**Kick-off: benchtop dispensing robot**

Contract electronics assemblers are asking us for a three-axis benchtop robot that lays adhesive beads and dots on housings. They run the machines themselves on two shifts and pay for every repair. The station comprises the robot, a needle valve, a hand-held teach pendant, an adhesive reservoir and a dispense controller. We expect to build 500 a year.

**What it must do**
- Travel between needle and work: 400 x 400 mm in plan, 100 mm vertically.
- Carry 10 kg of work and fixture, and a 5 kg tool.
- Reach 600 mm/s in plan and 320 mm/s vertically, each within 0.2 s.
- Return to a taught point within 0.05 mm.
- Feed adhesive at up to 7 bar. Inside the valve, the adhesive may touch neither aluminium nor ordinary rubber.

**What it must fit**
- Robot without plugs and hoses: at most 650 mm wide, 700 mm deep and 660 mm high. Two people lift it, so 45 kg at most without valve, pendant, reservoir and controller.
- 230 V mains, at most 240 W.
- Customers' fixtures bolt down with M4 screws on a 40 mm grid. Dispensing tips have Luer locks. Control air is 6 bar.

**Safety and repair**
- The stop button, or the customer's guard door, removes motor power. The tool must not drop then, even if a drive part has broken.
- A customer's fitter with ordinary hand tools changes any motor or circuit board within an hour.

**Money and shop**
- Factory cost: at most €4,500 for the whole station.
- We are a machining, sheet-metal and assembly shop; castings, mouldings and profiles come from outside. No single tool may cost more than €25,000. Our press brake cannot fold a channel deeper than it is wide.

# The design

**What the loads ask**

600 mm/s within 0.2 s is 3 m/s². I estimate the moving table at 1.6 kg and the head at 4.8 kg, of which 1.2 kg also moves vertically.
- Fore and aft (Y): 11.6 kg x 3 = 35 N.
- Sideways (X): 9.8 kg x 3 = 29 N.
- Vertical (Z): slide and tool weigh about 61 N; with motor and screw counted as up to 4 kg more, acceleration adds 10 kg x 1.6 = 16 N.

**1. Move the work in Y and the tool in X and Z**

A gantry moving over fixed work would accelerate the bridge (about 9 kg) as well as the loaded head, some 19 kg against 11.6 kg, and would need a second cable chain. So the table moves and the bridge stands still. The table then needs no wiring.

A single-post arm would save a post, but a 5 kg tool 400 mm out loads its root with 49 N x 0.4 m = 20 N m. Two posts 535 mm apart hold the beam at both ends and leave room for a 400 mm wide workpiece.

**2. Belts for the long axes, a screw for the vertical one**

X and Y each use a 3 mm pitch belt on a 20-tooth pulley, 60 mm a turn. 600 mm/s is then only 600 rpm, where the stepper gives about 0.6 N m: 0.6 x 2π / 0.06 = 63 N against 35 N. A screw of 20 mm lead would need 1,800 rpm and cost more. The cost aim also decides for steppers without encoders over servomotors.

On Z a direct belt would need 61 N x 0.06 / 2π = 0.58 N m just to hold the load, about two thirds of the motor's 0.9 N m holding torque. A 12 mm ball screw of 20 mm lead needs 0.22 N m at 90 % efficiency. At 320 mm/s it turns at 960 rpm, and 0.46 N m gives 130 N.

**3. Keep the tool up when power goes**

A spring-applied 0.32 N m brake holds 0.32 x 2π / 0.02 = 100 N against 61 N. It sits on the screw's lower tip, so a broken motor belt does not release the tool. Two extension springs carry 9 to 30 N, which relieves the motor; the brake does not rely on them.

The Z motor stands behind the screw and drives it one to one by a 225 mm belt. Stacked on top, motor and coupling would bring the head to about 650 mm, almost the limit.

**4. One set of drive parts for two axes**

X and Y share motor, pulleys, belt, idler, tensioner, guide blocks and 480 mm rails, so the customer stocks one set. Travel plus 3 mm at each end is 406 mm; with the 58.8 mm block it uses 464.8 mm of rail.

X and Y have two 15 mm rails each, 61 mm apart. On X, the tool's 49 N acts 207.5 mm ahead of the rail seat: 10.2 N m, or 167 N on each rail. One rail of each pair lies against a milled shoulder. Buffers stand 3 mm beyond the travel.

**5. Frame: one casting and a few profiles**

The base is sand-cast A356 with 8 mm walls, a 7 mm deck and 6 mm ribs. Deck, Y trough and post pads are one piece, so rail seat and post faces are milled on the same body. A die-casting tool for 522 x 556 mm would break the €25,000 limit; a welded frame with a shell adds joints and labour. Sand casting asks for 1.5° draft and 3 mm of stock over the trough floor.

Posts, beam, beam front cover, Y cover, saddle, X carriage, Z slide and tool rail are 6063-T6 extrusions. Dies for these small sections should fit the tooling limit, though none is quoted yet, and machining is limited to seats, notches, ends and holes. The beam is a channel open to the front; the carriage's arms pass above and below its front cover.

**6. Head and controls**

Z plate, carriage, bearing housing and stop are milled 6061-T6, located by dowels or shoulders so that they return to place after a repair.

The steel head cover is 84 mm wide and up to 162 mm deep, which our brake cannot fold. Front with right side, left side, and lid are therefore cut separately from 1.2 mm sheet and welded.

The nose is moulded ABS, 3 mm thick. The switches point 32° away from the mould's pull, so their openings are milled afterwards.

**7. Valve**

A 20 mm piston on a 4 mm stem gives (314 − 13) mm² x 0.6 MPa = 181 N to open. The spring closes with 10.5 mm x 4.6 N/mm = 48 N; adhesive at 7 bar lifts the stem with only 9 N. The adhesive meets stainless steel, acetal, polypropylene, PTFE and an FEP-jacketed ring. The hose fitting is ordered with a PTFE seal, because with the material left open it could come with ordinary rubber. The seat is a separate screwed piece because it wears.

**8. Leads, hoses and electronics**

Motor and sensor leads for X and Z climb inside the posts; the Z leads continue through a cable chain. Two 4 mm air tubes and the 6.35 mm adhesive hose are clipped behind the beam and arch over to the valve. Main board, motor drivers and supply stand on a tray that slides out rearwards after four screws; its leads have service loops.

**Making**
- Cast and milled: base.
- Extruded, then machined: posts, beam, beam front cover, Y cover, saddle, X carriage, slide, tool rail.
- Milled from bar or plate: table, Z pieces, end blocks, tensioners, belt clamps, tool plate, valve bracket.
- Turned: pulleys, idlers, shafts, valve pieces.
- Laser-cut, folded where needed: pan, tray, rear and head covers, flags, chain bracket.
- Moulded: nose, pendant shells, silicone key mat.
- Bought: guides, ball screw, motors, belts, brake, bearings, chain, switches, supply, reservoir, dispense controller.

**Assembly**
1. Fit Y rails, motor, tensioner, belt and saddle to the base.
2. Build the beam with the X drive.
3. Bolt on the left post, then the beam, then the right post.
4. Build the Z module aside and screw it to the X carriage; fit springs, chain and head cover.
5. Fit nose and floor pan; connect the tray behind the base and slide it in.
6. Fit Y cover, table, tool rail and valve; connect pendant and hoses.

For service, the Y cover comes off with four screws once the table is removed. The head cover lifts off after four screws; the beam's front cover comes off only after the Z module.

**Check against the brief**

The model still lacks the taller valve bracket, and the slide's own clamp with the longer Z rail and changed head height.

| Target | Verdict |
|---|---|
| 400 x 400 x 100 mm | Met by the axes. Missed in use with the supplied valve: at the top of the stroke its tip is only 39 mm above the bare table. Shorter tools use more. Before release a taller valve bracket must hold the valve 100 − 39 = 61 mm higher; at the bottom of the stroke the tool rail then comes within 38 mm of the table, and the hoses' arcs must be tried again |
| 10 kg work, 5 kg tool | Drive forces met by calculation; beam twist to be tested |
| 600 and 320 mm/s within 0.2 s | Met by calculation, guide friction left out: 63 N against 35 N, 130 N against 77 N |
| 0.05 mm return | To be tested |
| 650 x 700 x 660 mm | Met as drawn: about 587 x 612 x 597 mm over plugs in the posts, stop button and rear sockets. The longer rail for the Z clamp may raise the head by 660 − 597 = 63 mm at most |
| 45 kg | Estimated 40 kg; to be weighed |
| 230 V, 240 W | To be tested; 200 W supply at an assumed 85 % draws 235 W. The dispense controller's draw is not in this sum and must be asked of its maker |
| Power off, no drop | Missed for a broken ball screw or nut, where only the springs' 9 to 30 N remain. Before release the slide needs its own spring-closed clamp on the Z rail, opened only by the stop circuit and holding the 61 N alone with the brake's margin. The rail has just 180 − 106 − 54.8 = 19 mm to spare, so its length and the head's height must be worked out anew. With a broken motor belt the brake holds, by calculation 100 N against 61 N; stop circuit to be tested |
| 7 bar, wetted materials | Materials met by the valve's own pieces and seals and by the hose fitting's PTFE seal. Sealing to be tested |
| M4 on 40 mm, Luer lock, 6 bar air | Grid met at all 20 places. Without the two on each side that lie beside the saddle, fixtures would find only 16; screws there pass the saddle by 80 − 2 − 76 = 2 mm. At the 12 places above the Y cover a screw may reach less than 152 − 150 = 2 mm through the table, which the manual must say. Luer lock met by the valve's M5 adapter. Air met: 181 N against the spring's 13 mm x 4.6 N/mm = 60 N at full lift |
| One-hour repair | To be tested |
| Two shifts | Life not shown: for belts, guides, ball screw and cable chain it must be worked out, for valve seat and seals tested |
| €4,500 | Not costed; steppers, belts, shared drives and profiles serve it. Before release the parts list must be priced for 500 a year |
| Tool price limit | Not costed; sand casting and small profile dies serve it. The mould for the 506 mm wide nose must be quoted first |
| Press brake limit | Met by the welded head cover, and by the beam's rear cover, a channel 58 mm deep and 112 mm wide |

Known weak spots:
- The loaded table's inertia is tens of times the rotor's, so the controller must ramp smoothly.
- Without encoders, a lost step shows only at the next homing.
- The open beam resists twist largely through its bolted ends; needle height across X must be measured.

design.py (build123d, millimetres) builds the pieces and their assembly, and ends with product, the parts list, where each made piece names the folder of its shop programs. Its other words: bodies: what moves as one, the first standing still; joins: how the copies of a body hold; joints: a tree, each at 0 in the pose drawn; holds_by: the pair that keeps a setting, or hand, or load; stops: copies that meet at the end of a range; couples: gears, screws, belts and cables; springs: their two ends; cables: drawn only; order: each copy with the way it comes from, and how far; show: about six seconds of the product at work; slings: cloth or cord fast to two bodies; carries: the load of its use; yearly: how many are made in a year; spec: the ratings, loads, sizes and flows of such a product; drives: what moves each axis; tools: tool points with their payload; unit: two parts of one bought reducer or screw. Part 1 of 5:

FILE: design.py
"""Three-axis benchtop dispensing robot, 400 x 400 x 100 mm, with needle valve, teach pendant, reservoir and dispense controller."""

import math
from functools import cache

from build123d import *


# ---------------------------------------------------------------- sizes
# Travel, and where the axes stand
STROKE, Z_STROKE, OVERRUN = 400, 100, 3
HEAD_X, TABLE_AHEAD, Z_DOWN = -44, 42, 36

# Metric screws: pitch, clearance hole, counterbore, cap head, hexagon key, nut across flats and height
PITCH = {3: 0.5, 4: 0.7, 5: 0.8, 6: 1.0}
CLEAR = {3: 3.4, 4: 4.5, 5: 5.5, 6: 6.6}
SUNK = {3: 6, 4: 8, 5: 10, 6: 11}
CAP_D = {3: 5.5, 4: 7, 5: 8.5, 6: 10}
KEY = {3: 2.5, 4: 3, 5: 4, 6: 5}
NUT = {3: (5.5, 2.4), 4: (7, 3.2)}
LOCK_WASHER = {3: (6, 0.4), 4: (8, 0.5)}  # across and thick as DIN 6797 J, pressed flat
CLINCH_HOLE, DOWEL_D, DOWEL_SLIP, DOWEL_L, DOWEL_IN, LEAD_IN = 4.2, 4, 4.04, 12, 8, 0.5

# Base: y = 0 is the seam to the nose
FOOT_H, PAN_T, SHEET = 20, 2, 1.2
BASE_Z, DECK_Z = FOOT_H + PAN_T, 121
BASE_HALF, BASE_L, BASE_LEAN, SHOULDER_R = 261, 556, 5, 18
BASE_MID = BASE_L / 2
CAST_WALL, DECK_T, CAST_DRAFT = 8, 7, 1.5
RIBS_Y, RIB_T = (140, 278, 430), 6
TROUGH_HALF, TROUGH_END, TROUGH_STOCK = 51, 261.5, 3
FRONT_GAP, REAR_GAP, GAP_TOP = (32, 218), (-204, 204), 88  # openings for the panel's leads and the tray
SWITCH_GAP = (54, 104)  # from this x on, the front opening rises so high behind the switches
FEET = [(x, BASE_MID + y) for x in (-243, 243) for y in (-220, 220)]
PAN_SCREWS = [(x, BASE_MID + y) for x in (-248, 248) for y in (-75, 75)] + [(-150, 12), (0, 12)]
REAR_SCREWS = [(x, z) for x in (-214, 214) for z in (34, 82)]
AIR_INLETS = [(-120, 155), (120, 155)]  # ahead of the supply and of the drivers
PAD_TOP = 110

# Bridge
SPAN, POST_T, POST_W, POST_Y, POST_TOP, POST_CAP_T = 535, 25, 108, 499, 464, 2
POST_WALL, POST_SKIN, POST_GROOVE, POST_CHAMFER, POST_PORT, ACCESS_D = 6, 4, 24, 3, 13, 11
POST_BOLTS = [(POST_Y + y, z) for y in (-43, 43) for z in (34, 95)]
POST_DOWELS = [(POST_Y + y, 64) for y in (-38, 38)]
DUCT_D, DUCT_LOW, DUCT_HIGH = 18, (POST_Y, 64), (509, 364)  # cable holes
BEAM_Y, BEAM_Z, BEAM_HALF, BEAM_DEEP = 484, 403, 56, 37
BEAM_PORTS = [(s * v, w) for s in (-1, 1) for v, w in ((51, 30), (49, -4))]
BEAM_DOWELS = [(-35, -4.5), (35, -4.5)]
FASCIA_HALF, FASCIA_T, FASCIA_SCREW = 40, 2.5, 23.5
X_BLOCK_T, X_BLOCK_SCREW = 12, 12
X_BLOCK_U = (SPAN - X_BLOCK_T) / 2
SPACER_L, SPACERS = 60, [(u, v) for u in (-160, 160) for v in (-17, 17)]
DUCT_T = 1.5
HOSE_CLIP_AT, HOSE_CLIP_SCREW, HOSE_CLIP_T, HOSE_RISE = (205, 42), 16, 7.5, 8  # on the back of the beam

# The belt axes X and Y: u along the travel, v across it, w out from the rails' seat, all
Y_SEAT, AXIS_WALL = 100, 7
RAIL_L, RAIL_W, RAIL_H, RAIL_V, RAIL_PITCH = 480, 15, 10, 30.5, 40  # MGN15
BLOCK_TOP, BLOCK_HOLES = 16, 25  # MGN15H
RAIL_HOLES = [RAIL_PITCH * (k - 5.5) for k in range(12)]
RAIL_SCREWS = [(u, v) for v in (-RAIL_V, RAIL_V) for u in RAIL_HOLES]
BLOCK_SCREWS = [(a * BLOCK_HOLES / 2, v + b * BLOCK_HOLES / 2) for v in (-RAIL_V, RAIL_V) for a in (-1, 1) for b in (-1, 1)]
PLATE_W, PLATE_TOP, BLOCK_SEAT, PAD_V = 24, 33, 22.5, (14, 47)
X_CARRIAGE_L, SADDLE_L = 81, 94
FLAG_U, FLAG_NOTCH = -X_CARRIAGE_L / 2, (13, 52)
MOTOR_W, MOTOR_L, MOTOR_PILOT, MOTOR_SQUARE, MOTOR_FLANGE, MOTOR_SHAFT = 57, 56, 38.1, 47.14, 6, 8  # NEMA 23
MOTOR_SCREWS = [(a * MOTOR_SQUARE / 2, b * MOTOR_SQUARE / 2) for a in (-1, 1) for b in (-1, 1)]
MOTOR_PLUG, SHAFT_L, PILOT_SEAT = (32.5, 7, -49.5), 25, MOTOR_PILOT + 0.1
TEETH, BELT_PITCH, PULLEY_D, BELT_W, BELT_T = 20, 3, 18.34, 12, 1.2  # 3M belts
GROOVE_D, GROOVE_R, TIP_R = 1.9, 8.9, 0.15  # HTD 3M grooves, 1.22 deep
PULLEY_GAP, HUB_L, TOOTH_L, FLANGE_T, FLANGE_BORE, FLANGE_D, STAKE = 4, 8, 14, 1, 15, 23, 0.4
HUB_D, SCREW_TIP = 14, 6
BELT_U, BELT_V = 234, 2
BELT_MID = PULLEY_GAP + HUB_L + FLANGE_T + TOOTH_L / 2  # from the motor's face
IDLER_W = PULLEY_GAP + HUB_L - AXIS_WALL
IDLER_L, IDLER_BORE, IDLER_BEARING = TOOTH_L + 2 * FLANGE_T, 9.5, (5, 11, 5)  # bearing 685
IDLER_SEAT = IDLER_BEARING[1] - 0.014  # N7
TENSION_T, TENSION_PLAY, TENSION_END, TENSION_SLOTS = 8, 6, -48, (-20, -38)
JACK_U, JACK_T, JACK_SCREW = -60, 10, 8
CLAMP_L, CLAMP_H, CLAMP_TEETH, CLAMP_GROOVE = 25, 22, 8, (2, 1.3)  # a groove for every tooth that lies on the clamp
CLAMP_SCREWS = [(-4.5, 1), (4.5, 1)]
CAP_T, CAP_SCREWS = 2, [(u, w) for u in (-9, 9) for w in (-7.8, 7.8)]
CLAMP_V = BELT_V - PULLEY_D / 2
SENSOR_AT, SENSOR_SCREW, SENSOR_HOLE, SENSOR_H = (-249, 42.5), 7.5, 8, 13
FLAG_SCREWS, FLAG_L = [(23, PLATE_W), (32, PLATE_W)], 10
BUFFER_L, Z_BUFFER_L, BUFFER_W = 12, 15, 28.5  # they give 4.4 at full load and speed; X and Y have 7 of room, Z has 5.5

# Table and Y cover
COVER_HALF, COVER_L, COVER_TOP, COVER_SKIRT, COVER_T = 64, 554, 150, 18, 2.5
Y_BLOCK_T, Y_BLOCK_U, Y_BLOCK_SCREW, COVER_SCREW, COUNTERSINK = 14, 269, 24, 40, 6.72
TABLE_W, TABLE_L, TABLE_T, TABLE_Z, TABLE_GRID = 190, 150, 10, 152, 40
TABLE_SCREWS = [(x, y) for x in (-71, 71) for y in (-35, 35)]
TABLE_DOWELS = [(-71, 0), (71, 0)]
BEADS, BEAD_SIDE = [(-52, 22), (44, -13)], 60

# Head: x from its middle, y and z as in the robot
HEAD_W, HEAD_FRONT, HEAD_BACK, HEAD_REAR, HEAD_LOW, HEAD_STEP, HEAD_TOP, HEAD_R = 84, 356, 443, 518, 340, 497, 597, 8
HEAD_SCREWS_Z, HEAD_SEAM = (366.5, 547), 20
BACK_Y, BACK_T, BACK_W, BACK_LOW, BACK_TOP = 429, 8, 81.4, 341, 564
MODULE_SCREWS = [(u, v) for u in (-36.5, 36.5) for v in (-49, 49)]
MODULE_DOWELS = [(-27, 49), (27, 49)]
SCREW_Y, SCREW_LEAD, Z_CENTRES = 392, 20, 82.5
Z_MOTOR_Y = SCREW_Y + Z_CENTRES
Z_RAIL_L, Z_RAIL_W, Z_BLOCK_W, Z_RAIL_Z = 180, 42, 60, 445  # MGW15
Z_RAIL_SCREWS = [(u, v) for u in range(-80, 81, RAIL_PITCH) for v in (-11.5, 11.5)]
Z_BLOCK_SCREWS = [(u, v) for u in (-10, 10) for v in (-22.5, 22.5)]
SHOULDER_W, SHOULDER_H, LIP_H, LIP_Y = 3, 1, 3, 12  # datum edges for the Z rail and its block
HOUSING_Z, HOUSING_H, SCREW_BEARING = 537, 18, (8, 22, 7)  # bearings 708A
HOUSING_SCREW, HOUSING_DOWEL = 15, 26
RETAINER_T, RINGS_PROUD, RETAINER_SCREWS = 3, 0.3, [(x, y) for x in (-12, 12) for y in (-12, 12)]
Z_CARRIAGE_W, Z_CARRIAGE_H, Z_BLOCK_GRIP = 57, 48, 26.2
Z_CARRIAGE_D = 2 * (BACK_Y - BLOCK_TOP - SCREW_Y)
Z_CARRIAGE_Z = HOUSING_Z - Z_BUFFER_L - OVERRUN - Z_DOWN - Z_CARRIAGE_H / 2
BALL_NUT_D, NUT_SCREWS = 24, [(x, y) for x in (-11.3, 11.3) for y in (-11.3, 11.3)]
Z_BUFFER_AT, Z_SENSOR_AT = (23, 14), (-(Z_CARRIAGE_W + SHEET) / 2, 14)  # from the screw
Z_FLAG_SCREWS, Z_FLAG_L, SENSOR_NOTCH = [(6, 16), (15, 16)], 7, 4
STOP_T, STOP_SCREWS, STOP_DOWELS = 12, (-12, 12), (-23, 23)
BRAKE_D, BRAKE_H, BRAKE_FLANGE, BRAKE_HUB, BRAKE_SEAT = 39, 14, 7, 12, 6
BRAKE_SCREWS = [(p.position.X, p.position.Y) for p in PolarLocations(16.5, 3, 90)]
LEAD_X, LEAD_OFF, LEAD_CLIPS = -36.5, 6, (385, 500)  # the brake's lead on the back plate
BRACKET_T, BRACKET_SLOT, BRACKET_JACK = 6, 26, 34
SLIDE_W, SLIDE_D, SLIDE_L, SLIDE_WEB, SLIDE_R = 66, 27, 199, 8, 6
SLIDE_Y = SCREW_Y - Z_CARRIAGE_D / 2 - SLIDE_WEB
SLIDE_Z = Z_CARRIAGE_Z + Z_CARRIAGE_H / 2 - SLIDE_L
SLIDE_SCREWS, FOOT_SCREWS = [(x, z) for x in (-22, 22) for z in (-19, 19)], (-21, 0, 21)
SLIDE_DOWELS, FOOT_DOWELS = (-22, 22), (-10.5, 10.5)
TOOL_W, TOOL_D, TOOL_T, TOOL_Y, TOOL_HOLES = 84, 43, 10, 347, (8, 16, 27)
TOOL_Z = SLIDE_Z - TOOL_T / 2
SPRING_X, SPRING_Y, ANCHOR_EYE = 37, 382, 9
SPRING_L = HOUSING_Z - SLIDE_Z - 2 * ANCHOR_EYE
TOOL_RAIL_L, TOOL_RAIL_H, TOOL_RAIL_T, TONGUE = 95.3, 30, 8, 5
TOOL_RAIL_Y = TOOL_Y - TONGUE - TOOL_RAIL_T

# Cable chain
CHAIN_Y, CHAIN_W, CHAIN_H, CHAIN_R, CHAIN_PITCH = 535, 27, 15, 24, 20
CHAIN_START, CHAIN_BEND, CHAIN_END = -256, 85, HEAD_X - 14
CHAIN_Z = BEAM_Z + BEAM_HALF + CHAIN_H / 2
CHAIN_SLOT = (22, 22, 4, (CHAIN_START + 4, BEAM_Y - CHAIN_Y))  # the leads rise into the chain
CHAIN_SCREWS = [(x, y) for x in (CHAIN_START + 21, CHAIN_END + 6) for y in (-6, 6)]
SHELF_Z, SHELF_SCREWS = CHAIN_Z + 2 * CHAIN_R - CHAIN_H / 2, (-28, 28)

# Valve: z = 0 at the foot of its cylinder
VALVE_Y, VALVE_Z, VALVE_D, VALVE_LIFT, FULL_LIFT = 276.5, 264, 33, 1, 2.5
FORK_W, FORK_T, FORK_Z, FORK_MOUTH, FORK_BOLT, WING_X = 48, 12, 287, 11.5, 23, 18
CYLINDER_L, CAP_L, COUPLER_L, FLUID_L, SEAT_L, NECK_END, TIP_END = 68, 19, 10.5, 31.5, 12.5, 18, 57
BORE_D, AIR_PORTS, AIR_FLAT, INLET_Z, INLET_FLAT, INLET_TURN = 20, (43, 55), 15.5, -13.5, 12.5, -5
PISTON_Z, STEM_TIP, STEM_D = 41.5, -51, 4
STEM_FLATS, STEM_FLAT_L = 3.2, 6  # for a spanner, under the piston and far above the seals

# Nose: x to the right, y up from its lower edge, z forward from the seam
NOSE_Z, NOSE_HALF, NOSE_H, NOSE_D, NOSE_CREASE, NOSE_SLOPE, NOSE_WALL, MOULD_DRAFT = 23, 253, 97, 43, 41, 32, 3, 1.5
PANEL_UP = 38.5
LAMP_X, PURGE_X, SELECTOR_X, MODE_X, START_X, STOP_X = 44, 69, 99, 129, 157.5, 208.5
PANEL_HOLES, SELECTOR_HOLE = ((LAMP_X, 8.2), (PURGE_X, 16.2), (MODE_X, 12.2), (START_X, 16.2), (STOP_X, 16.2)), (19.4, 21.4)
RECESS, RECESS_DEEP, SOCKETS_X, SOCKET_Y, JACK_PITCH = (74, 224, 14, 34), 5, (116, 183), 24, 25  # DE-9
NOSE_SCREWS = [(x, 57) for x in (-225, -105, 22, 225)]

TRAY_HALF, TRAY_L, TRAY_T, TRAY_TABS, TAB_SCREW, STANDOFF_L = 198, 370, 1.5, (-184, 0, 184), 14, 8
BOARD_T, BOARD_Z = 1.6, BASE_Z + STANDOFF_L
MAIN_AT, MAIN_SIZE = (117, 423), (150, 190)
MAIN_HOLES = [(x, y) for x in (-70, 70) for y in (-90, 0, 90)]
MAIN_PLUGS = {"X drive": (46, -88), "Y drive": (0, -88), "Z drive": (-46, -88), "supply": (-58, -58), "stop": (-68, -22), "fan": (-68, 14), "Z brake": (-58, 28),
              "X home": (68, -60), "Y home": (68, -47), "Z home": (68, -34), "panel": (38, -58), "selector": (38, -46), "pendant": (68, -16),
              "serial": (68, 14), "I/O": (-26, 86), "control": (22, 87), "dispenser": (54, 87)}
DRIVER_AT, DRIVER_SIZE = {"X": (167, 274), "Y": (117, 274), "Z": (67, 274)}, (46, 100)
DRIVER_HOLES = [(x, y) for x in (-18.5, 18.5) for y in (-45.5, 45.5)]
DRIVER_PLUGS = {"in": (0, 43), "motor": (0, -42)}
SUPPLY_AT, SUPPLY_SIZE, SUPPLY_HOLES = (-122, 308), (115, 215, 30), [(x, y) for x in (-63, 63) for y in (-75, 75)]
FILTER_AT, FILTER_SIZE, FILTER_HOLES = (-120, 486), (46, 26, 28), [(-30, 0), (30, 0)]
HARNESS_AT, HARNESS_HOLES, HARNESS_ROWS, HARNESS_PITCH = (117, 194), [(-34, 0), (34, 0)], (63, 69), 5.5  # the clamp where the frame's leads come on to the tray
EARTH_AT, BOND_AT, FRAME_BOND, COVER_EARTH, PAN_EARTH, BASE_EARTH = (-170, 508), (-188, 492), (-188, 194), (-188, -12), (-214, 450), (-15, 475)
REAR_Z, INLET_X, MAINS_X, FAN_X, IO_X, CONTROL_X, DISPENSER_X = 58, -150, -108, -60, 72, 124, 154
FAN_HOLES, INLET_SCREW, IO_PITCH = [(x, y) for x in (-20, 20) for y in (-20, 20)], 18, 47

# Pendant: x across, y up from the socket, z out of its face
PENDANT_L, PENDANT_HEAD, PENDANT_GRIP, PENDANT_NECK = 224, 64, 47.5, (130, 143)
PENDANT_SPLIT, PENDANT_KEYS, PENDANT_H, PENDANT_WALL, PENDANT_DRAFT = 20, 37, 41, 2.2, 3
PENDANT_BOARD_Z, PENDANT_SCREWS = 26.3, [(s * x, y) for s in (-1, 1) for x, y in ((37, 14), (37, 70), (37, 116), (53.5, 211))]
MAT_T, MAT_HALF, KEY_TRAVEL, WEB_RISE, PILL_D, PILL_T = 1.6, 33.6, 1, 1.3, 4, 0.5
PENDANT_EDGE, SOCKET_SETBACK = 3.5, 9.12  # the board's edge, and the angled DE-9's screws behind it
SOCKET_SCREWS = [(s * JACK_PITCH / 2, PENDANT_EDGE + SOCKET_SETBACK) for s in (-1, 1)]
PENDANT_LAMPS, PENDANT_LAMP_D = [(-25.5, 83), (4, 110.5), (25.5, 110.5)], 2
OVERLAY_T, SCREEN_OVERLAY, KEY_OVERLAY = 0.3, (-54, 54, 145, 216), (-37, 37, 8, 112.5)  # recesses for the legend films
SCREEN, SCREEN_Y, GRIP_RIBS = (82, 48), 176, range(46, 126, 4)
KEYS = [(x, y, 12, 7 if y < 60 else 5) for y in (24, 39, 53.5, 67) for x in (-25.5, -8.5, 8.5, 25.5)] + [
    (-25.5, 106.5, 10, 4.5), (-12.5, 106.5, 10, 4.5), (-25.5, 93.5, 12, 10), (4, 102.5, 9, 8), (4, 84.5, 9, 8),
    (-7, 93.5, 9, 8), (15, 93.5, 9, 8), (25.5, 102.5, 9, 8), (25.5, 84.5, 9, 8)]

# Reservoir and dispense controller
TANK_R, TANK_H, TANK_BACK, LID_H, TANK_KNOBS = 64, 176, 150, 35, [(0, -66), (-64, 48), (64, 48)]
COLLAR_H, LID_Z, PIVOT_Z, PIVOT_D, PIVOT_L, SWING_L = 19.5, 20.5, 10, 6, 30, 45
TANK_NECK, TANK_OUTLET, TANK_AIR = 104, (-13, 38, LID_H + 6), (0, TANK_BACK + 10, 25)
BOX_W, BOX_L, BOX_H, BOX_LEAN, BOX_CHIN, BOX_BEZEL, BOX_WALL = 132, 214, 228, 10, 62, 26, 4
BOX_KNOBS, BOX_SCREEN = [(-25, 29), (29, 29)], (-13, 118)
BOX_PORTS = {"close": (-30, 110), "open": (-30, 85), "tank": (0, 60), "shop air": (30, 110), "start": (30, 35)}  # in its back

# ---------------------------------------------------------------- frames
Y_AXIS = Plane((0, BASE_MID, Y_SEAT), (0, -1, 0), (0, 0, 1)).location
X_AXIS = Plane((0, BEAM_Y, BEAM_Z), (1, 0, 0), (0, -1, 0)).location
Y_BELT, X_BELT = Pos(0, BELT_V), Pos(0, BELT_V) * Rot(0, 0, 180)  # the motor lies at -x of these
NOSE = Plane((0, 0, NOSE_Z), (1, 0, 0), (0, -1, 0)).location
PANEL = Pos(0, NOSE_CREASE, NOSE_D) * Rot(-NOSE_SLOPE, 0, 0) * Pos(0, PANEL_UP)  # on the nose
REAR = Plane((0, BASE_L + SHEET, REAR_Z), (1, 0, 0), (0, 1, 0)).location
VALVE = Pos(HEAD_X, VALVE_Y, VALVE_Z)
PENDANT = Pos(-88.5, -149.5, 7.95) * Rot(38, 0, 23)
TANK = Pos(-553, 408, 0) * Rot(0, 0, 9)
BOX = Pos(404, 186, 0)
BOX_FACE = Pos(0, 0, BOX_CHIN) * Rot(90 - BOX_LEAN, 0, 0)

# ---------------------------------------------------------------- features
CUT, KEEP = Mode.SUBTRACT, Mode.INTERSECT
FLIP = Rot(180, 0, 0)
ACROSS = {"x": Plane.YZ, "y": Plane.XZ, "z": Plane.XY}
WAYS = {"+x": (1, 0, 0), "-x": (-1, 0, 0), "+y": (0, 1, 0), "-y": (0, -1, 0), "+z": (0, 0, 1), "-z": (0, 0, -1)}


def tan(degrees):
    return math.tan(math.radians(degrees))


def outline(points):
    """A face through corners (a, b) or (a, b, radius)."""
    ends = []
    for before, corner, after in zip(points[-1:] + points[:-1], points, points[1:] + points[:1]):
        p = Vector(*corner[:2])
        if len(corner) < 3 or not corner[2]:
            ends.append((p, None, p))
            continue
        a, b = (Vector(*before[:2]) - p).normalized(), (Vector(*after[:2]) - p).normalized()
        half = math.acos(a.dot(b)) / 2
        leg = corner[2] / math.tan(half)
        ends.append((p + a * leg, p + (a + b).normalized() * (corner[2] / math.sin(half) - corner[2]), p + b * leg))
    edges = []
    for (start, middle, end), following in zip(ends, ends[1:] + ends[:1]):
        if middle is not None:
            edges.append(Edge.make_three_point_arc(start, middle, end))
        if (following[0] - end).length > 1e-6:
            edges.append(Edge.make_line(end, following[0]))
    return Face(Wire(edges))


def both(half):
    """The corners of an outline from those of its right half."""
    return half + [(-p[0], *p[1:]) for p in half[::-1]]


def rect(a0, a1, b0, b1, r=0):
    return [(a0, b0, r), (a1, b0, r), (a1, b1, r), (a0, b1, r)]


def centred(w, h, r=0, at=(0, 0)):
    return rect(at[0] - w / 2, at[0] + w / 2, at[1] - h / 2, at[1] + h / 2, r)


def hexagon(flats):
    return [(flats / math.sqrt(3) * math.cos(k * math.pi / 3), flats / math.sqrt(3) * math.sin(k * math.pi / 3)) for k in range(6)]


def prism(points, start, end, axis="z", mode=Mode.ADD, at=Location()):
    """Extrudes an outline along an axis. Its corners are (y, z), (x, z) or (x, y)."""
    way = Vector(WAYS["+" + axis])
    sketch = at * Pos(way * start) * ACROSS[axis].location * outline(points)
    extrude(sketch, end - start, dir=(at * Pos(way)).position - at.position, mode=mode)


def block(x0, x1, y0, y1, z0, z1, r=0, mode=Mode.ADD, at=Location()):
    prism(rect(x0, x1, y0, y1, r), z0, z1, mode=mode, at=at)


def tapered(low, z0, high, z1, mode=Mode.ADD):
    """A drafted body between two outlines."""
    loft([Pos(0, 0, z0) * outline(low), Pos(0, 0, z1) * outline(high)], ruled=True, mode=mode)


def turned(profile, places=(Location(),), mode=Mode.ADD):
    """Revolves corners (radius, z) about the z axis of each place."""
    body = Solid.revolve(Plane.XZ * outline(profile), 360, Axis.Z)
    add([place * body for place in places], mode=mode)


def rod(d, z0, z1, places=(Location(),), mode=Mode.ADD):
    turned(rect(0, d / 2, z0, z1), places, mode)


def facing(way, points):
    """Places whose z axis points out of the face that the points lie on."""
    return [Plane(p, x_dir=(0, 1, 0) if way[1] == "x" else (1, 0, 0), z_dir=WAYS[way]).location for p in points]


def spots(points, z=0, frame=Location(), under=False):
    """Places at height z of a frame, facing up or down."""
    return [frame * Pos(x, y, z) * (FLIP if under else Location()) for x, y in points]


def drilled(places, d, depth):
    rod(d, -depth, 0, places, CUT)


def tapped(places, size, depth):
    """Blind threads, drilled three pitches deeper."""
    r, core, floor = size / 2, (size - PITCH[size]) / 2, -depth - 3 * PITCH[size]
    turned([(0, 0), (r, 0), (r, -depth), (core, -depth), (core, floor), (0, floor - core * tan(20))], places, CUT)


def doweled(places, d=DOWEL_D, depth=DOWEL_IN + 1):
    """Blind reamed holes, a little deeper than the dowel goes."""
    r = d / 2
    turned([(0, 0), (r, 0), (r, -depth), (0, -depth - r * tan(20))], places, CUT)


def seated(places, d, depth):
    """Bores with a lead-in."""
    turned([(0, 0), (d / 2 + LEAD_IN, 0), (d / 2, -LEAD_IN), (d / 2, -depth), (0, -depth)], places, CUT)


def counterbored(places, size, sunk, depth):
    turned([(0, 0), (SUNK[size] / 2, 0), (SUNK[size] / 2, -sunk), (CLEAR[size] / 2, -sunk), (CLEAR[size] / 2, -depth), (0, -depth)], places, CUT)


def axis_holes(axis, belt):
    """What a belt axis needs in its wall: threads for rails, motor, tensioner and sensor, the motor's pilot and the idler's slot."""
    drive = axis * belt
    drilled(spots(RAIL_SCREWS + [(SENSOR_AT[0] + s * SENSOR_SCREW, SENSOR_AT[1]) for s in (-1, 1)], 0, axis), 3, AXIS_WALL)
    drilled(spots([SENSOR_AT], 0, axis), SENSOR_HOLE, AXIS_WALL)
    seated(spots([(-BELT_U, 0)], -AXIS_WALL, drive, True), PILOT_SEAT, AXIS_WALL)  # NEMA 23
    threads = [(x - BELT_U, y) for x, y in MOTOR_SCREWS] + [(BELT_U + u, 0) for u in TENSION_SLOTS] + [(BELT_U + JACK_U, s * JACK_SCREW) for s in (-1, 1)]
    drilled(spots(threads, 0, drive), 4, AXIS_WALL)
    prism(centred(10.4 + TENSION_PLAY, 10.4, 5.2, (BELT_U, 0)), -AXIS_WALL, 0, mode=CUT, at=drive)


# ---------------------------------------------------------------- base
def side_at(z):
    return BASE_HALF - (z - BASE_Z) * tan(BASE_LEAN)


BASE_SECTION = both([(BASE_HALF, BASE_Z), (side_at(DECK_Z), DECK_Z, SHOULDER_R)])
CEILING, PARTING = Y_SEAT - AXIS_WALL, BASE_Z - 3


def base_hollow():
    """The room under the deck, from the mould's parting up: one bay, pockets between the ribs, and the two openings."""
    low, top, rise = PARTING, DECK_Z - DECK_T, tan(CAST_DRAFT)
    end = lambda z: BASE_MID - CAST_WALL - (z - BASE_Z) * rise
    with BuildPart() as hollow:
        prism(both([(side_at(z) - CAST_WALL, z) for z in (low, top)]), 0, BASE_L, "y")
        prism(both([(end(z), z) for z in (low, top)]), -BASE_HALF, BASE_HALF, "x", KEEP, Pos(0, BASE_MID))
        fillet([e for e in hollow.edges() if low + 1 < e.center().Z < top - 1], 8)
        flare = (top + 1 - CEILING) * tan(3)
        prism(both([(TROUGH_HALF + CAST_WALL, CEILING, 3), (TROUGH_HALF + CAST_WALL + flare, top + 1)]), 0, BASE_L, "y", CUT)
        for y in RIBS_Y:
            prism(both([(RIB_T / 2, CEILING + 4, 2), (RIB_T / 2 + flare, top + 1)]), -BASE_HALF, BASE_HALF, "x", CUT, Pos(0, y))
        fillet(hollow.edges().group_by(Axis.Z)[-1], 4)
        for points, r in ((FEET, 11.5), (PAN_SCREWS, 7)):  # lugs on the walls
            for x, y in points:
                lug = Pos(x, y, low) * Rot(0, 0, -90 if y < 20 else 0 if x > 0 else 180) * outline([(-r, -r, r), (30, -r), (30, r), (-r, r, r)])
                extrude(lug, DECK_Z - low, dir=(0, 0, 1), taper=-CAST_DRAFT, mode=CUT)
        splay, (x0, x1), (step, high) = (GAP_TOP - low) * rise, FRONT_GAP, SWITCH_GAP
        prism([(x0 - splay, low), (x1 + splay, low), (x1, high, 4), (step + 0.5, high, 4), (step, GAP_TOP, 4), (x0, GAP_TOP, 4)], -10, 12, "y")
        prism(both([(REAR_GAP[1] + splay, low), (REAR_GAP[1], GAP_TOP, 4)]), BASE_L - 12, BASE_L + 10, "y")
    return hollow.part


def cast_trough():
    grown = lambda by: centred(2 * (TROUGH_HALF + by), 2 * (TROUGH_END + by), 5 + by, (0, BASE_MID))
    tapered(grown(0.5), Y_SEAT + TROUGH_STOCK, grown(1), DECK_Z, CUT)


def pad_outline(low):
    return [(POST_Y + y, *rest) for y, *rest in both([(POST_W / 2 + (BASE_Z - low) * tan(CAST_DRAFT), low), (POST_W / 2 - (PAD_TOP - BASE_Z) * tan(CAST_DRAFT), PAD_TOP, 3)])]


def make_base():
    """Shell and frame in one casting: deck, Y trough, ribs and the posts' pads."""
    hollow = base_hollow()
    with BuildPart() as part:
        prism(BASE_SECTION, 0, BASE_L, "y")
        prism(pad_outline(BASE_Z), -SPAN / 2, SPAN / 2, "x")
        add(hollow, mode=CUT)
        cast_trough()
        block(-TROUGH_END, TROUGH_END, -TROUGH_HALF, TROUGH_HALF, 1, TROUGH_STOCK, 5.5, CUT, Y_AXIS)
        block(-TROUGH_END, TROUGH_END, -RAIL_V - RAIL_W / 2, TROUGH_HALF, 0, 1, 5.5, CUT, Y_AXIS)  # leaves the master rail's shoulder
        axis_holes(Y_AXIS, Y_BELT)
        drilled(spots([BASE_EARTH], Y_SEAT), 4, AXIS_WALL)
        tapped(spots([(s * Y_BLOCK_SCREW, BASE_MID + e * Y_BLOCK_U) for s in (-1, 1) for e in (-1, 1)], DECK_Z), 4, 10)
        tapped(spots(FEET, BASE_Z, under=True), 5, 12)
        tapped(spots(PAN_SCREWS, BASE_Z, under=True), 4, 10)
        for way, x in (("-x", -SPAN / 2), ("+x", SPAN / 2)):
            drilled(facing(way, [(x, *p) for p in POST_BOLTS]), 6, 28)
            doweled(facing(way, [(x, *p) for p in POST_DOWELS]))
            drilled(facing(way, [(x, *DUCT_LOW)]), DUCT_D + 2, 38)
        drilled(facing("-y", [(x, 0, NOSE_Z + y) for x, y in NOSE_SCREWS]), CLEAR[4], 11)
        drilled(facing("+y", [(x, BASE_L, z) for x, z in REAR_SCREWS]), 4, 11)
    return part.part


def make_floor_pan():
    with BuildPart() as part:
        block(-BASE_HALF, BASE_HALF, 0, BASE_L, 0, PAN_T, 2)
        drilled(spots(FEET, PAN_T), CLEAR[5], PAN_T)
        drilled(spots(PAN_SCREWS, PAN_T), CLEAR[4], PAN_T)
        drilled(spots([PAN_EARTH], PAN_T), 4, PAN_T)
        with BuildSketch(), Locations(*AIR_INLETS), GridLocations(10, 0, 14, 1):
            SlotOverall(50, 4, rotation=90)
        extrude(amount=PAN_T, mode=CUT)
    return part.part


def nose_body(inset):
    """The nose's outside, or with an inset the room behind its wall."""
    lean, turn = NOSE_D * tan(MOULD_DRAFT), math.radians(NOSE_SLOPE)
    crease = NOSE_CREASE - inset * math.tan(turn / 2)
    with BuildPart() as body:
        tapered(both([(NOSE_HALF - inset, -30), (NOSE_HALF - inset, NOSE_H - inset, 17 - inset)]), 0,
                both([(NOSE_HALF - inset - 2 * lean, -30), (NOSE_HALF - inset - 2 * lean, NOSE_H - inset - 2 * lean, 17 - inset - 2 * lean)]), 2 * NOSE_D)
        prism([(-20, 0), (crease + (NOSE_D - inset) / math.tan(turn), 0), (crease, NOSE_D - inset, 14 - inset), (-20, NOSE_D - inset)], -300, 300, "x", KEEP)
        rim = [e for e in body.edges() if min(v.Z for v in e.vertices()) > 1 and e.center().Y > -19 and (abs(e.center().X) > 200 or e.center().Y > 80)]
        fillet(rim, 9 - inset)
        prism([(-40, 0), (inset, 0), (inset + 2 * lean, 2 * NOSE_D), (-40, 2 * NOSE_D)], -300, 300, "x", CUT)
    return body.part


def nose_room():
    """What the mould's core leaves open."""
    room = nose_body(NOSE_WALL)
    x0, x1, y0, y1 = RECESS
    grown = lambda by: rect(x0 - by, x1 + by, y0 - by, y1 + by, 1 + by)
    with BuildPart() as part:
        add(room)
        tapered(grown(2), NOSE_D - RECESS_DEEP - NOSE_WALL, grown(2.6), NOSE_D, CUT)
        turned([(1.7, 0), (4.2, 0), (4.55, NOSE_D), (1.3, NOSE_D)], spots(NOSE_SCREWS), CUT)  # bosses
    return part.part


def nose_outside():
    body = nose_body(0)
    x0, x1, y0, y1 = RECESS
    floor = NOSE_D - RECESS_DEEP
    with BuildPart() as part:
        add(body)
        tapered(rect(x0 + 0.4, x1 - 0.4, y0 + 0.4, y1 - 0.4, 1), floor, rect(x0, x1, y0, y1, 1.4), NOSE_D, CUT)
        for x in SOCKETS_X:  # cut-outs for DE-9
            tapered(centred(19.6, 11, 1, (x, SOCKET_Y)), floor - NOSE_WALL, centred(19.8, 11.2, 1.1, (x, SOCKET_Y)), floor, CUT)
            drilled(spots([(x + s * JACK_PITCH / 2, SOCKET_Y) for s in (-1, 1)], floor), 3.2, NOSE_WALL)
    return part.part


def make_nose():
    outside, room = nose_outside(), nose_room()
    with BuildPart() as part:
        add(outside)
        add(room, mode=CUT)
        for x, d in PANEL_HOLES:
            drilled(spots([(x, 0)], 1, PANEL), d, NOSE_WALL + 2)
        prism(centred(*SELECTOR_HOLE, 2.2, (SELECTOR_X, 0)), -NOSE_WALL - 1, 1, mode=CUT, at=PANEL)
    return part.part


def angle_section(long, high, t):
    """Sheet folded up once, with its outer corner at the origin."""
    return [(0, 0, 2 * t), (long, 0), (long, t), (t, t, t), (t, high), (0, high)]


TRAY_POSTS = [(at[0] + x, at[1] + y) for at, holes in ((MAIN_AT, MAIN_HOLES), *((at, DRIVER_HOLES) for at in DRIVER_AT.values()), (SUPPLY_AT, SUPPLY_HOLES), (FILTER_AT, FILTER_HOLES), (HARNESS_AT, HARNESS_HOLES)) for x, y in holes]


def make_tray():
    with BuildPart() as part:
        block(-TRAY_HALF, TRAY_HALF, -TRAY_L, -6, 0, TRAY_T, 2)
        for x in TRAY_TABS:
            prism([(-y, *rest) for y, *rest in angle_section(8, TAB_SCREW + 7, TRAY_T)], x - 10, x + 10, "x")
        drilled(facing("+y", [(x, 0, TAB_SCREW) for x in TRAY_TABS]), CLINCH_HOLE, TRAY_T)
        drilled(spots(TRAY_POSTS, TRAY_T, Pos(0, -BASE_L)), CLINCH_HOLE, TRAY_T)
        drilled(spots([EARTH_AT, BOND_AT, FRAME_BOND], TRAY_T, Pos(0, -BASE_L)), 4, TRAY_T)
    return part.part


def make_rear_cover():
    """Its y runs down from the row of sockets."""
    with BuildPart() as part:
        with BuildSketch():
            add(outline(rect(-222, 222, -38, REAR_Z - FOOT_H - 1, 3)))
            with Locations((INLET_X, 0)):  # IEC 60320 C14 with fuse
                RectangleRounded(27.4, 31.4, 2, mode=CUT)
            with Locations((MAINS_X, 0)):
                Rectangle(12.9, 19.2, mode=CUT)
            with Locations((IO_X, 0)):  # DB-25
                RectangleRounded(41.2, 11.2, 1, mode=CUT)
            for k in range(-3, 4):
                with Locations((FAN_X, 6 * k)):
                    SlotOverall(2 * round(math.sqrt(23**2 - (6 * k) ** 2)), 4, mode=CUT)
        extrude(amount=-SHEET)
        drilled(spots([(CONTROL_X, 0), (DISPENSER_X, 0)]), 16.2, SHEET)
        drilled(spots([COVER_EARTH]), 4, SHEET)
        drilled(spots([(x, REAR_Z - z) for x, z in REAR_SCREWS]), CLEAR[4], SHEET)
        drilled(spots([(IO_X + s * IO_PITCH / 2, 0) for s in (-1, 1)]), 3.2, SHEET)
        small = [(x, REAR_Z - BASE_Z - TAB_SCREW) for x in TRAY_TABS] + [(FAN_X + x, y) for x, y in FAN_HOLES] + [(INLET_X + s * INLET_SCREW, 0) for s in (-1, 1)]
        drilled(spots(small), CLEAR[3], SHEET)
    return part.part


def bare_board(corners, holes):
    with BuildPart() as part:
        prism(corners, 0, BOARD_T)
        drilled(spots(holes, BOARD_T), 3.2, BOARD_T)
    return part.part


def make_main_board():
    return bare_board(centred(*MAIN_SIZE), MAIN_HOLES)


@cache
def make_driver_board():
    return bare_board(centred(*DRIVER_SIZE), DRIVER_HOLES)


# ---------------------------------------------------------------- belt drives
def toothed_rim(z, stake):
    """Corners (radius, z) of a wheel's rim with its two flange seats, whose edges are staked out into the flanges' countersinks."""
    seat = FLANGE_BORE / 2 - 0.01
    half = [*([(seat + stake, 0)] if stake else []), (seat, stake), (seat, FLANGE_T), (PULLEY_D / 2, FLANGE_T)]
    return [(r, z + h) for r, h in half] + [(r, z + IDLER_L - h) for r, h in half[::-1]]


GROOVES = [(p.position.X, p.position.Y) for p in PolarLocations(GROOVE_R, TEETH)]


def cut_teeth(z):
    with BuildSketch(mode=Mode.PRIVATE) as gaps:
        Circle(FLANGE_D / 2)
        Circle(PULLEY_D / 2, mode=CUT)
        with Locations(*GROOVES):
            Circle(GROOVE_D / 2)
        fillet([v for v in gaps.vertices() if abs(math.hypot(v.X, v.Y) - PULLEY_D / 2) < 0.01], TIP_R)
    extrude(Pos(0, 0, z + FLANGE_T) * gaps.sketch, TOOTH_L, dir=(0, 0, 1), mode=CUT)


HUB_PROFILE = [(HUB_D / 2 - 0.3, 0), (HUB_D / 2, 0.3), (HUB_D / 2, HUB_L)]
PULLEY_VENT, MOTOR_BORE, SCREW_BORE = 5.5, (MOTOR_SHAFT, SHAFT_L - PULLEY_GAP), (SCREW_TIP, 21)  # a motor's pulley stops on the end of the shaft, the screw's on its shoulder


def pulley(bore, depth, stake):
    with BuildPart() as part:
        turned([(PULLEY_VENT / 2, 0), *HUB_PROFILE, *toothed_rim(HUB_L, stake), (PULLEY_VENT / 2, HUB_L + IDLER_L)])
        seated([FLIP], bore, depth)
        cut_teeth(HUB_L)
        drilled(facing("+x", [(HUB_D / 2, 0, HUB_L / 2)]) + facing("+y", [(0, HUB_D / 2, HUB_L / 2)]), 3, HUB_D / 2 - 2)
    return part.part


@cache
def make_motor_pulley(stake=STAKE):
    return pulley(*MOTOR_BORE, stake)


def make_screw_pulley(stake=STAKE):
    return pulley(*SCREW_BORE, stake)


FLANGE_HOLE = [(FLANGE_BORE / 2 + STAKE, FLANGE_T), (FLANGE_BORE / 2, FLANGE_T - STAKE), (FLANGE_BORE / 2, 0)]


@cache
def make_pulley_flange():
    with BuildPart() as part:
        turned([*FLANGE_HOLE, (FLANGE_D / 2, 0), (FLANGE_D / 2, FLANGE_T)])
    return part.part


@cache
def make_idler(stake=STAKE):
    with BuildPart() as part:
        turned([(IDLER_BORE / 2, 0), *toothed_rim(0, stake), (IDLER_BORE / 2, IDLER_L)])
        cut_teeth(0)
        seated([FLIP, Pos(0, 0, IDLER_L)], IDLER_SEAT, IDLER_BEARING[2])
    return part.part


CLIP_W = IDLER_W + IDLER_L + 0.05
CLIP_GROOVE = (2, CLIP_W, CLIP_W + 0.75)  # for DIN 6799 4
IDLER_SHAFT = [(3.6, -AXIS_WALL - TENSION_T), (4.015, 0.5 - AXIS_WALL - TENSION_T), (4.015, -AXIS_WALL), (5, -AXIS_WALL), (5, IDLER_W - 1), (3.25, IDLER_W - 1), (3.25, IDLER_W),
               (2.5, IDLER_W), (2.5, CLIP_W + 1.7), (2.2, CLIP_W + 2)]


@cache
def make_idler_shaft():
    with BuildPart() as part:
        turned([(0, IDLER_SHAFT[0][1]), *IDLER_SHAFT, (0, IDLER_SHAFT[-1][1])])
        turned(rect(CLIP_GROOVE[0], 3, *CLIP_GROOVE[1:]), mode=CUT)
    return part.part


@cache
def make_tension_base():
    with BuildPart() as part:
        block(TENSION_END, 12, -12, 12, -TENSION_T, 0, 2)
        drilled([Location()], 8, TENSION_T)
        for u in TENSION_SLOTS:
            prism(centred(CLEAR[4] + TENSION_PLAY, CLEAR[4], CLEAR[4] / 2, (u, 0)), -TENSION_T, 0, mode=CUT)
    return part.part


@cache
def make_tension_block():
    with BuildPart() as part:
        prism(centred(JACK_T, 26, 1), -TENSION_T, 0)
        drilled(spots([(0, -JACK_SCREW), (0, JACK_SCREW)]), CLEAR[4], TENSION_T)
        drilled(facing("+x", [(JACK_T / 2, 0, -TENSION_T / 2)]), 4, JACK_T)
    return part.part


@cache
def make_belt_clamp():
    """z = 0 is the toothed face, y = 0 the middle of the belt."""
    with BuildPart() as part:
        prism(centred(CLAMP_L, CLAMP_H, 1), -15, 0)
        with BuildSketch(), GridLocations(BELT_PITCH, 0, CLAMP_TEETH, 1):
            Rectangle(CLAMP_GROOVE[0], CLAMP_H)
        extrude(amount=-CLAMP_GROOVE[1], mode=CUT)
        tapped(spots(CAP_SCREWS), 3, 8)
        tapped(facing("+y", [(u, CLAMP_H / 2, CLAMP_V - v) for u, v in CLAMP_SCREWS]), 4, 9)
    return part.part


@cache
def make_clamp_cap():
    with BuildPart() as part:
        prism(centred(CLAMP_L, CLAMP_H - 0.4, 1), 0, CAP_T)
        drilled(spots(CAP_SCREWS, CAP_T), CLEAR[3], CAP_T)
    return part.part


@cache
def make_flag():
    """x = 0 is its seat on the carriage; the blade covers the home sensor from the end of the travel to the buffer."""
    edge = SENSOR_AT[1] + SHEET / 2
    with BuildPart() as part:
        prism([(-x, edge - y, *r) for x, y, *r in angle_section(FLAG_L, 25, SHEET)], PLATE_W - 5, PLATE_W + 5)
        block(-FLAG_L, -2 * SHEET, edge - SHEET, edge, 4.5, PLATE_W)
        drilled(facing("+x", [(0, v, w) for v, w in FLAG_SCREWS]), CLEAR[3], SHEET)
    return part.part


def carriage_holes():
    counterbored(spots(BLOCK_SCREWS, PLATE_TOP), 3, PLATE_TOP - BLOCK_SEAT, PLATE_TOP - BLOCK_TOP)
    counterbored(spots(CLAMP_SCREWS, PLATE_TOP), 4, 4.5, PLATE_TOP - PLATE_W)
    tapped(facing("-x", [(FLAG_U, v, w) for v, w in FLAG_SCREWS]), 3, 6)


def carriage_pads(low):
    return [(PAD_V[0], PLATE_W, 0.5), (PAD_V[0], low), (PAD_V[1], low)]


# ---------------------------------------------------------------- Y axis
def saddle_section(stock=0):
    """The saddle passes under the cover's skirts and rises beside them."""
    top, under = TABLE_Z - Y_SEAT + stock, COVER_TOP - COVER_SKIRT - Y_SEAT - 1
    return both([*carriage_pads(BLOCK_TOP - stock), (PAD_V[1], PLATE_W, 1), (76, PLATE_W, 7), (76, top), (COVER_HALF + 2, top), (COVER_HALF + 2, under, 1), (58, under), (56, PLATE_TOP)])


def make_saddle():
    with BuildPart() as part:
        prism(saddle_section(), -SADDLE_L / 2, SADDLE_L / 2, "x")
        block(-SADDLE_L, FLAG_U, *FLAG_NOTCH, BLOCK_TOP, PLATE_TOP, 4.5, CUT)  # the flag's seat
        carriage_holes()
        tapped(spots([(y, x) for x, y in TABLE_SCREWS], TABLE_Z - Y_SEAT), 4, 9)
        doweled(spots([(y, x) for x, y in TABLE_DOWELS], TABLE_Z - Y_SEAT))
    return part.part


def make_table():
    grid = [(i * TABLE_GRID, (j - 1.5) * TABLE_GRID) for i in range(-2, 3) for j in range(4)]
    with BuildPart() as part:
        prism(centred(TABLE_W, TABLE_L, 5), 0, TABLE_T)
        drilled(spots(grid, TABLE_T), 4, TABLE_T)  # M4 for fixtures
        counterbored(spots(TABLE_SCREWS, TABLE_T), 4, 5, TABLE_T)
        drilled(spots(TABLE_DOWELS, under=True), DOWEL_D + 0.1, 5)
    return part.part


Y_BLOCK_H = COVER_TOP - COVER_T - DECK_Z


@cache
def make_y_end_block():
    """Its buffer faces -x."""
    with BuildPart() as part:
        prism(centred(Y_BLOCK_T, 2 * (COVER_HALF - COVER_T) - 1, 1), 0, Y_BLOCK_H)
        counterbored(spots([(0, -Y_BLOCK_SCREW), (0, Y_BLOCK_SCREW)], Y_BLOCK_H), 4, Y_BLOCK_H - 8, Y_BLOCK_H)
        tapped(spots([(0, -COVER_SCREW), (0, COVER_SCREW)], Y_BLOCK_H), 3, 7)
        tapped(facing("-x", [(-Y_BLOCK_T / 2, 0, Y_SEAT + BUFFER_W - DECK_Z)]), 4, 8)
    return part.part


Y_COVER_SECTION = both([(COVER_HALF - COVER_T, -COVER_T, 0.4), (COVER_HALF - COVER_T, -COVER_SKIRT, 0.5), (COVER_HALF, -COVER_SKIRT, 0.5), (COVER_HALF, 0, 2.5)])
Y_COVER_SCREWS = [(e * Y_BLOCK_U, s * COVER_SCREW) for e in (-1, 1) for s in (-1, 1)]


def make_y_cover():
    with BuildPart() as part:
        prism(Y_COVER_SECTION, -COVER_L / 2, COVER_L / 2, "x")
        turned([(0, 0), (COUNTERSINK / 2, 0), (CLEAR[3] / 2, (CLEAR[3] - COUNTERSINK) / 2), (CLEAR[3] / 2, -COVER_T), (0, -COVER_T)], spots(Y_COVER_SCREWS), CUT)  # for ISO 10642 M3
    return part.part

# ---------------------------------------------------------------- bridge
POST_OUTLINE = [(0, -POST_W / 2, 0.5), (POST_T - POST_CHAMFER, -POST_W / 2, 1), (POST_T, POST_CHAMFER - POST_W / 2, 1), (POST_T, POST_W / 2 - POST_CHAMFER, 1), (POST_T - POST_CHAMFER, POST_W / 2, 1), (0, POST_W / 2, 0.5)]
POST_SECTION = POST_OUTLINE + [(x, y + dy) for y in (POST_GROOVE, -POST_GROOVE) for x, dy in ((0, 2), (3, 2), (3, -2), (0, -2))]
POST_VOIDS = [rect(POST_WALL, POST_T - POST_SKIN, a, b, 1) for a, b in ((3 - POST_W / 2, -POST_GROOVE - 3.5), (3.5 - POST_GROOVE, POST_GROOVE - 3.5), (POST_GROOVE + 3.5, POST_W / 2 - 3))]
BEAM_BOLTS, BEAM_PINS = ([(BEAM_Y - w, BEAM_Z + v) for v, w in holes] for holes in (BEAM_PORTS, BEAM_DOWELS))
POST_L = POST_TOP - FOOT_H


@cache
def make_right_post():
    """x = 0 is the inner face. The bolts' heads bear on the inner wall, behind access holes."""
    inner = lambda points: facing("-x", [(0, y - POST_Y, z - FOOT_H) for y, z in points])
    with BuildPart() as part:
        prism(POST_SECTION, 0, POST_L)
        for void in POST_VOIDS:
            prism(void, 0, POST_L, mode=CUT)
        drilled(inner(POST_BOLTS), CLEAR[6], POST_WALL)
        drilled(inner(BEAM_BOLTS), CLEAR[5], POST_WALL)
        drilled(inner(POST_DOWELS + BEAM_PINS), DOWEL_SLIP, POST_WALL)
        drilled(inner([DUCT_LOW, DUCT_HIGH]), DUCT_D, POST_WALL)
        drilled(facing("+x", [(POST_T, y - POST_Y, z - FOOT_H) for y, z in POST_BOLTS + BEAM_BOLTS]), ACCESS_D, POST_SKIN + 1)
        tapped(spots([(POST_PORT, -POST_GROOVE), (POST_PORT, POST_GROOVE)], POST_L), 3, 7)
    return part.part


def make_left_post():
    right = make_right_post()
    with BuildPart() as part:
        add(right)
        mirror(about=Plane.YZ, mode=Mode.REPLACE)
    return part.part


@cache
def make_post_cap():
    with BuildPart() as part:
        prism(POST_OUTLINE, 0, POST_CAP_T)
        drilled(spots([(POST_PORT, -POST_GROOVE), (POST_PORT, POST_GROOVE)], POST_CAP_T), CLEAR[3], POST_CAP_T)
    return part.part


RAIL_SEAT_EDGE = 40


def beam_section(stock=0):
    """A channel open to the front, with beads for the posts' bolts and dowels, and ledges for the rear cover."""
    ledge = BEAM_HALF - DUCT_T - 0.2
    half = [(50, 25, 1), (46, 26, 1), (46, 33.5, 1), (50, 35, 1), (50, BEAM_DEEP, 0.5), (BEAM_HALF, BEAM_DEEP, 2), (BEAM_HALF, -10), (ledge, -10), (ledge, -16, 0.5), (ledge - 3, -16, 0.5),
            (ledge - 3, -10, 1), (47, -9, 1), (47, -AXIS_WALL), (38, -AXIS_WALL), (37.5, -9, 1), (33, -9, 1), (32.5, -AXIS_WALL)]
    lower = [(-v, *rest) for v, *rest in half[::-1]]
    shoulder = RAIL_SEAT_EDGE if stock else -RAIL_V - RAIL_W / 2
    return half + lower + [(-50, 1, 1), (shoulder, 1), (shoulder, 0), (50, 0, 1)]


def make_beam():
    with BuildPart() as part:
        prism(beam_section(), -SPAN / 2, SPAN / 2, "x")
        axis_holes(Location(), X_BELT)
        drilled(spots(SPACERS + [(e * X_BLOCK_U, s * X_BLOCK_SCREW) for e in (-1, 1) for s in (-1, 1)]), 4, AXIS_WALL)
        for way, u in (("-x", -SPAN / 2), ("+x", SPAN / 2)):
            tapped(facing(way, [(u, v, w) for v, w in BEAM_PORTS]), 5, 12)
            doweled(facing(way, [(u, v, w) for v, w in BEAM_DOWELS]))
    return part.part


FASCIA_SECTION = both([(FASCIA_HALF, -FASCIA_T, 0.5), (FASCIA_HALF, 0, 1), (FASCIA_SCREW + 0.4, 0), (FASCIA_SCREW, -0.3), (FASCIA_SCREW - 0.4, 0)])
FASCIA_SCREWS = [(e * X_BLOCK_U, s * FASCIA_SCREW) for e in (-1, 1) for s in (-1, 1)]


def make_beam_front_cover():
    with BuildPart() as part:
        prism(FASCIA_SECTION, 0.5 - SPAN / 2, SPAN / 2 - 0.5, "x")
        drilled(spots(FASCIA_SCREWS), CLEAR[3], FASCIA_T)
    return part.part


HOSE_CLIP_HOLES = [(HOSE_CLIP_AT[0] + s * HOSE_CLIP_SCREW, HOSE_CLIP_AT[1]) for s in (-1, 1)]


def make_beam_rear_cover():
    back = -AXIS_WALL - SPACER_L
    with BuildPart() as part:
        prism(both([(BEAM_HALF, back - DUCT_T, 2 * DUCT_T), (BEAM_HALF, -10.3), (BEAM_HALF - DUCT_T, -10.3), (BEAM_HALF - DUCT_T, back, DUCT_T)]), 0.5 - SPAN / 2, SPAN / 2 - 0.5, "x")
        drilled(spots(SPACERS, back), CLEAR[4], DUCT_T)
        drilled(spots(HOSE_CLIP_HOLES, back), CLINCH_HOLE, DUCT_T)
        drilled(facing("+y", [(x, BEAM_HALF, BEAM_Y - CHAIN_Y + y) for x, y in CHAIN_SCREWS[:2]]), CLINCH_HOLE, DUCT_T)
        prism(centred(*CHAIN_SLOT), BEAM_HALF - DUCT_T, BEAM_HALF, "y", CUT)
        with BuildSketch(Plane.XY.offset(back)), Locations((BELT_U - 8, 0)), GridLocations(9, 0, 7, 1):  # vents behind the motor
            SlotOverall(50, 4, rotation=90)
        extrude(amount=-DUCT_T, mode=CUT)
    return part.part


X_BLOCK_H = BEAM_DEEP - FASCIA_T


@cache
def make_x_end_block():
    """Carries the front cover and a buffer, which faces -x."""
    with BuildPart() as part:
        prism(centred(X_BLOCK_T - 0.4, 58, 1, (-0.2, 0)), 0, X_BLOCK_H)
        counterbored(spots([(0, -X_BLOCK_SCREW), (0, X_BLOCK_SCREW)], X_BLOCK_H), 4, X_BLOCK_H - 24, X_BLOCK_H)
        tapped(spots([(0, -FASCIA_SCREW), (0, FASCIA_SCREW)], X_BLOCK_H), 3, 7)
        drilled(facing("-x", [(-X_BLOCK_T / 2, 0, BUFFER_W)]), 4, X_BLOCK_T)
    return part.part


EAR_TOP = BEAM_Y - BACK_Y - BACK_T


def x_carriage_section(stock=0):
    """Two arms reach through the slots beside the front cover and end in ears for the Z module."""
    return both([*carriage_pads(BLOCK_TOP - stock), (PAD_V[1], PLATE_W - 1), (45, PLATE_W), (45, BEAM_DEEP + 1.5, 1), (54, BEAM_DEEP + 1.5, 0.5), (54, EAR_TOP + stock), (FASCIA_HALF + 1, EAR_TOP + stock), (FASCIA_HALF + 1, PLATE_TOP, 1)])


def make_x_carriage():
    with BuildPart() as part:
        prism(x_carriage_section(), -X_CARRIAGE_L / 2, X_CARRIAGE_L / 2, "x")
        for s in (-1, 1):
            prism(centred(38, 30, 4.5, (0, s * 52)), BLOCK_SEAT, EAR_TOP, mode=CUT)
        carriage_holes()
        drilled(spots(MODULE_SCREWS + MODULE_DOWELS, EAR_TOP), 4, EAR_TOP - BEAM_DEEP)
    return part.part
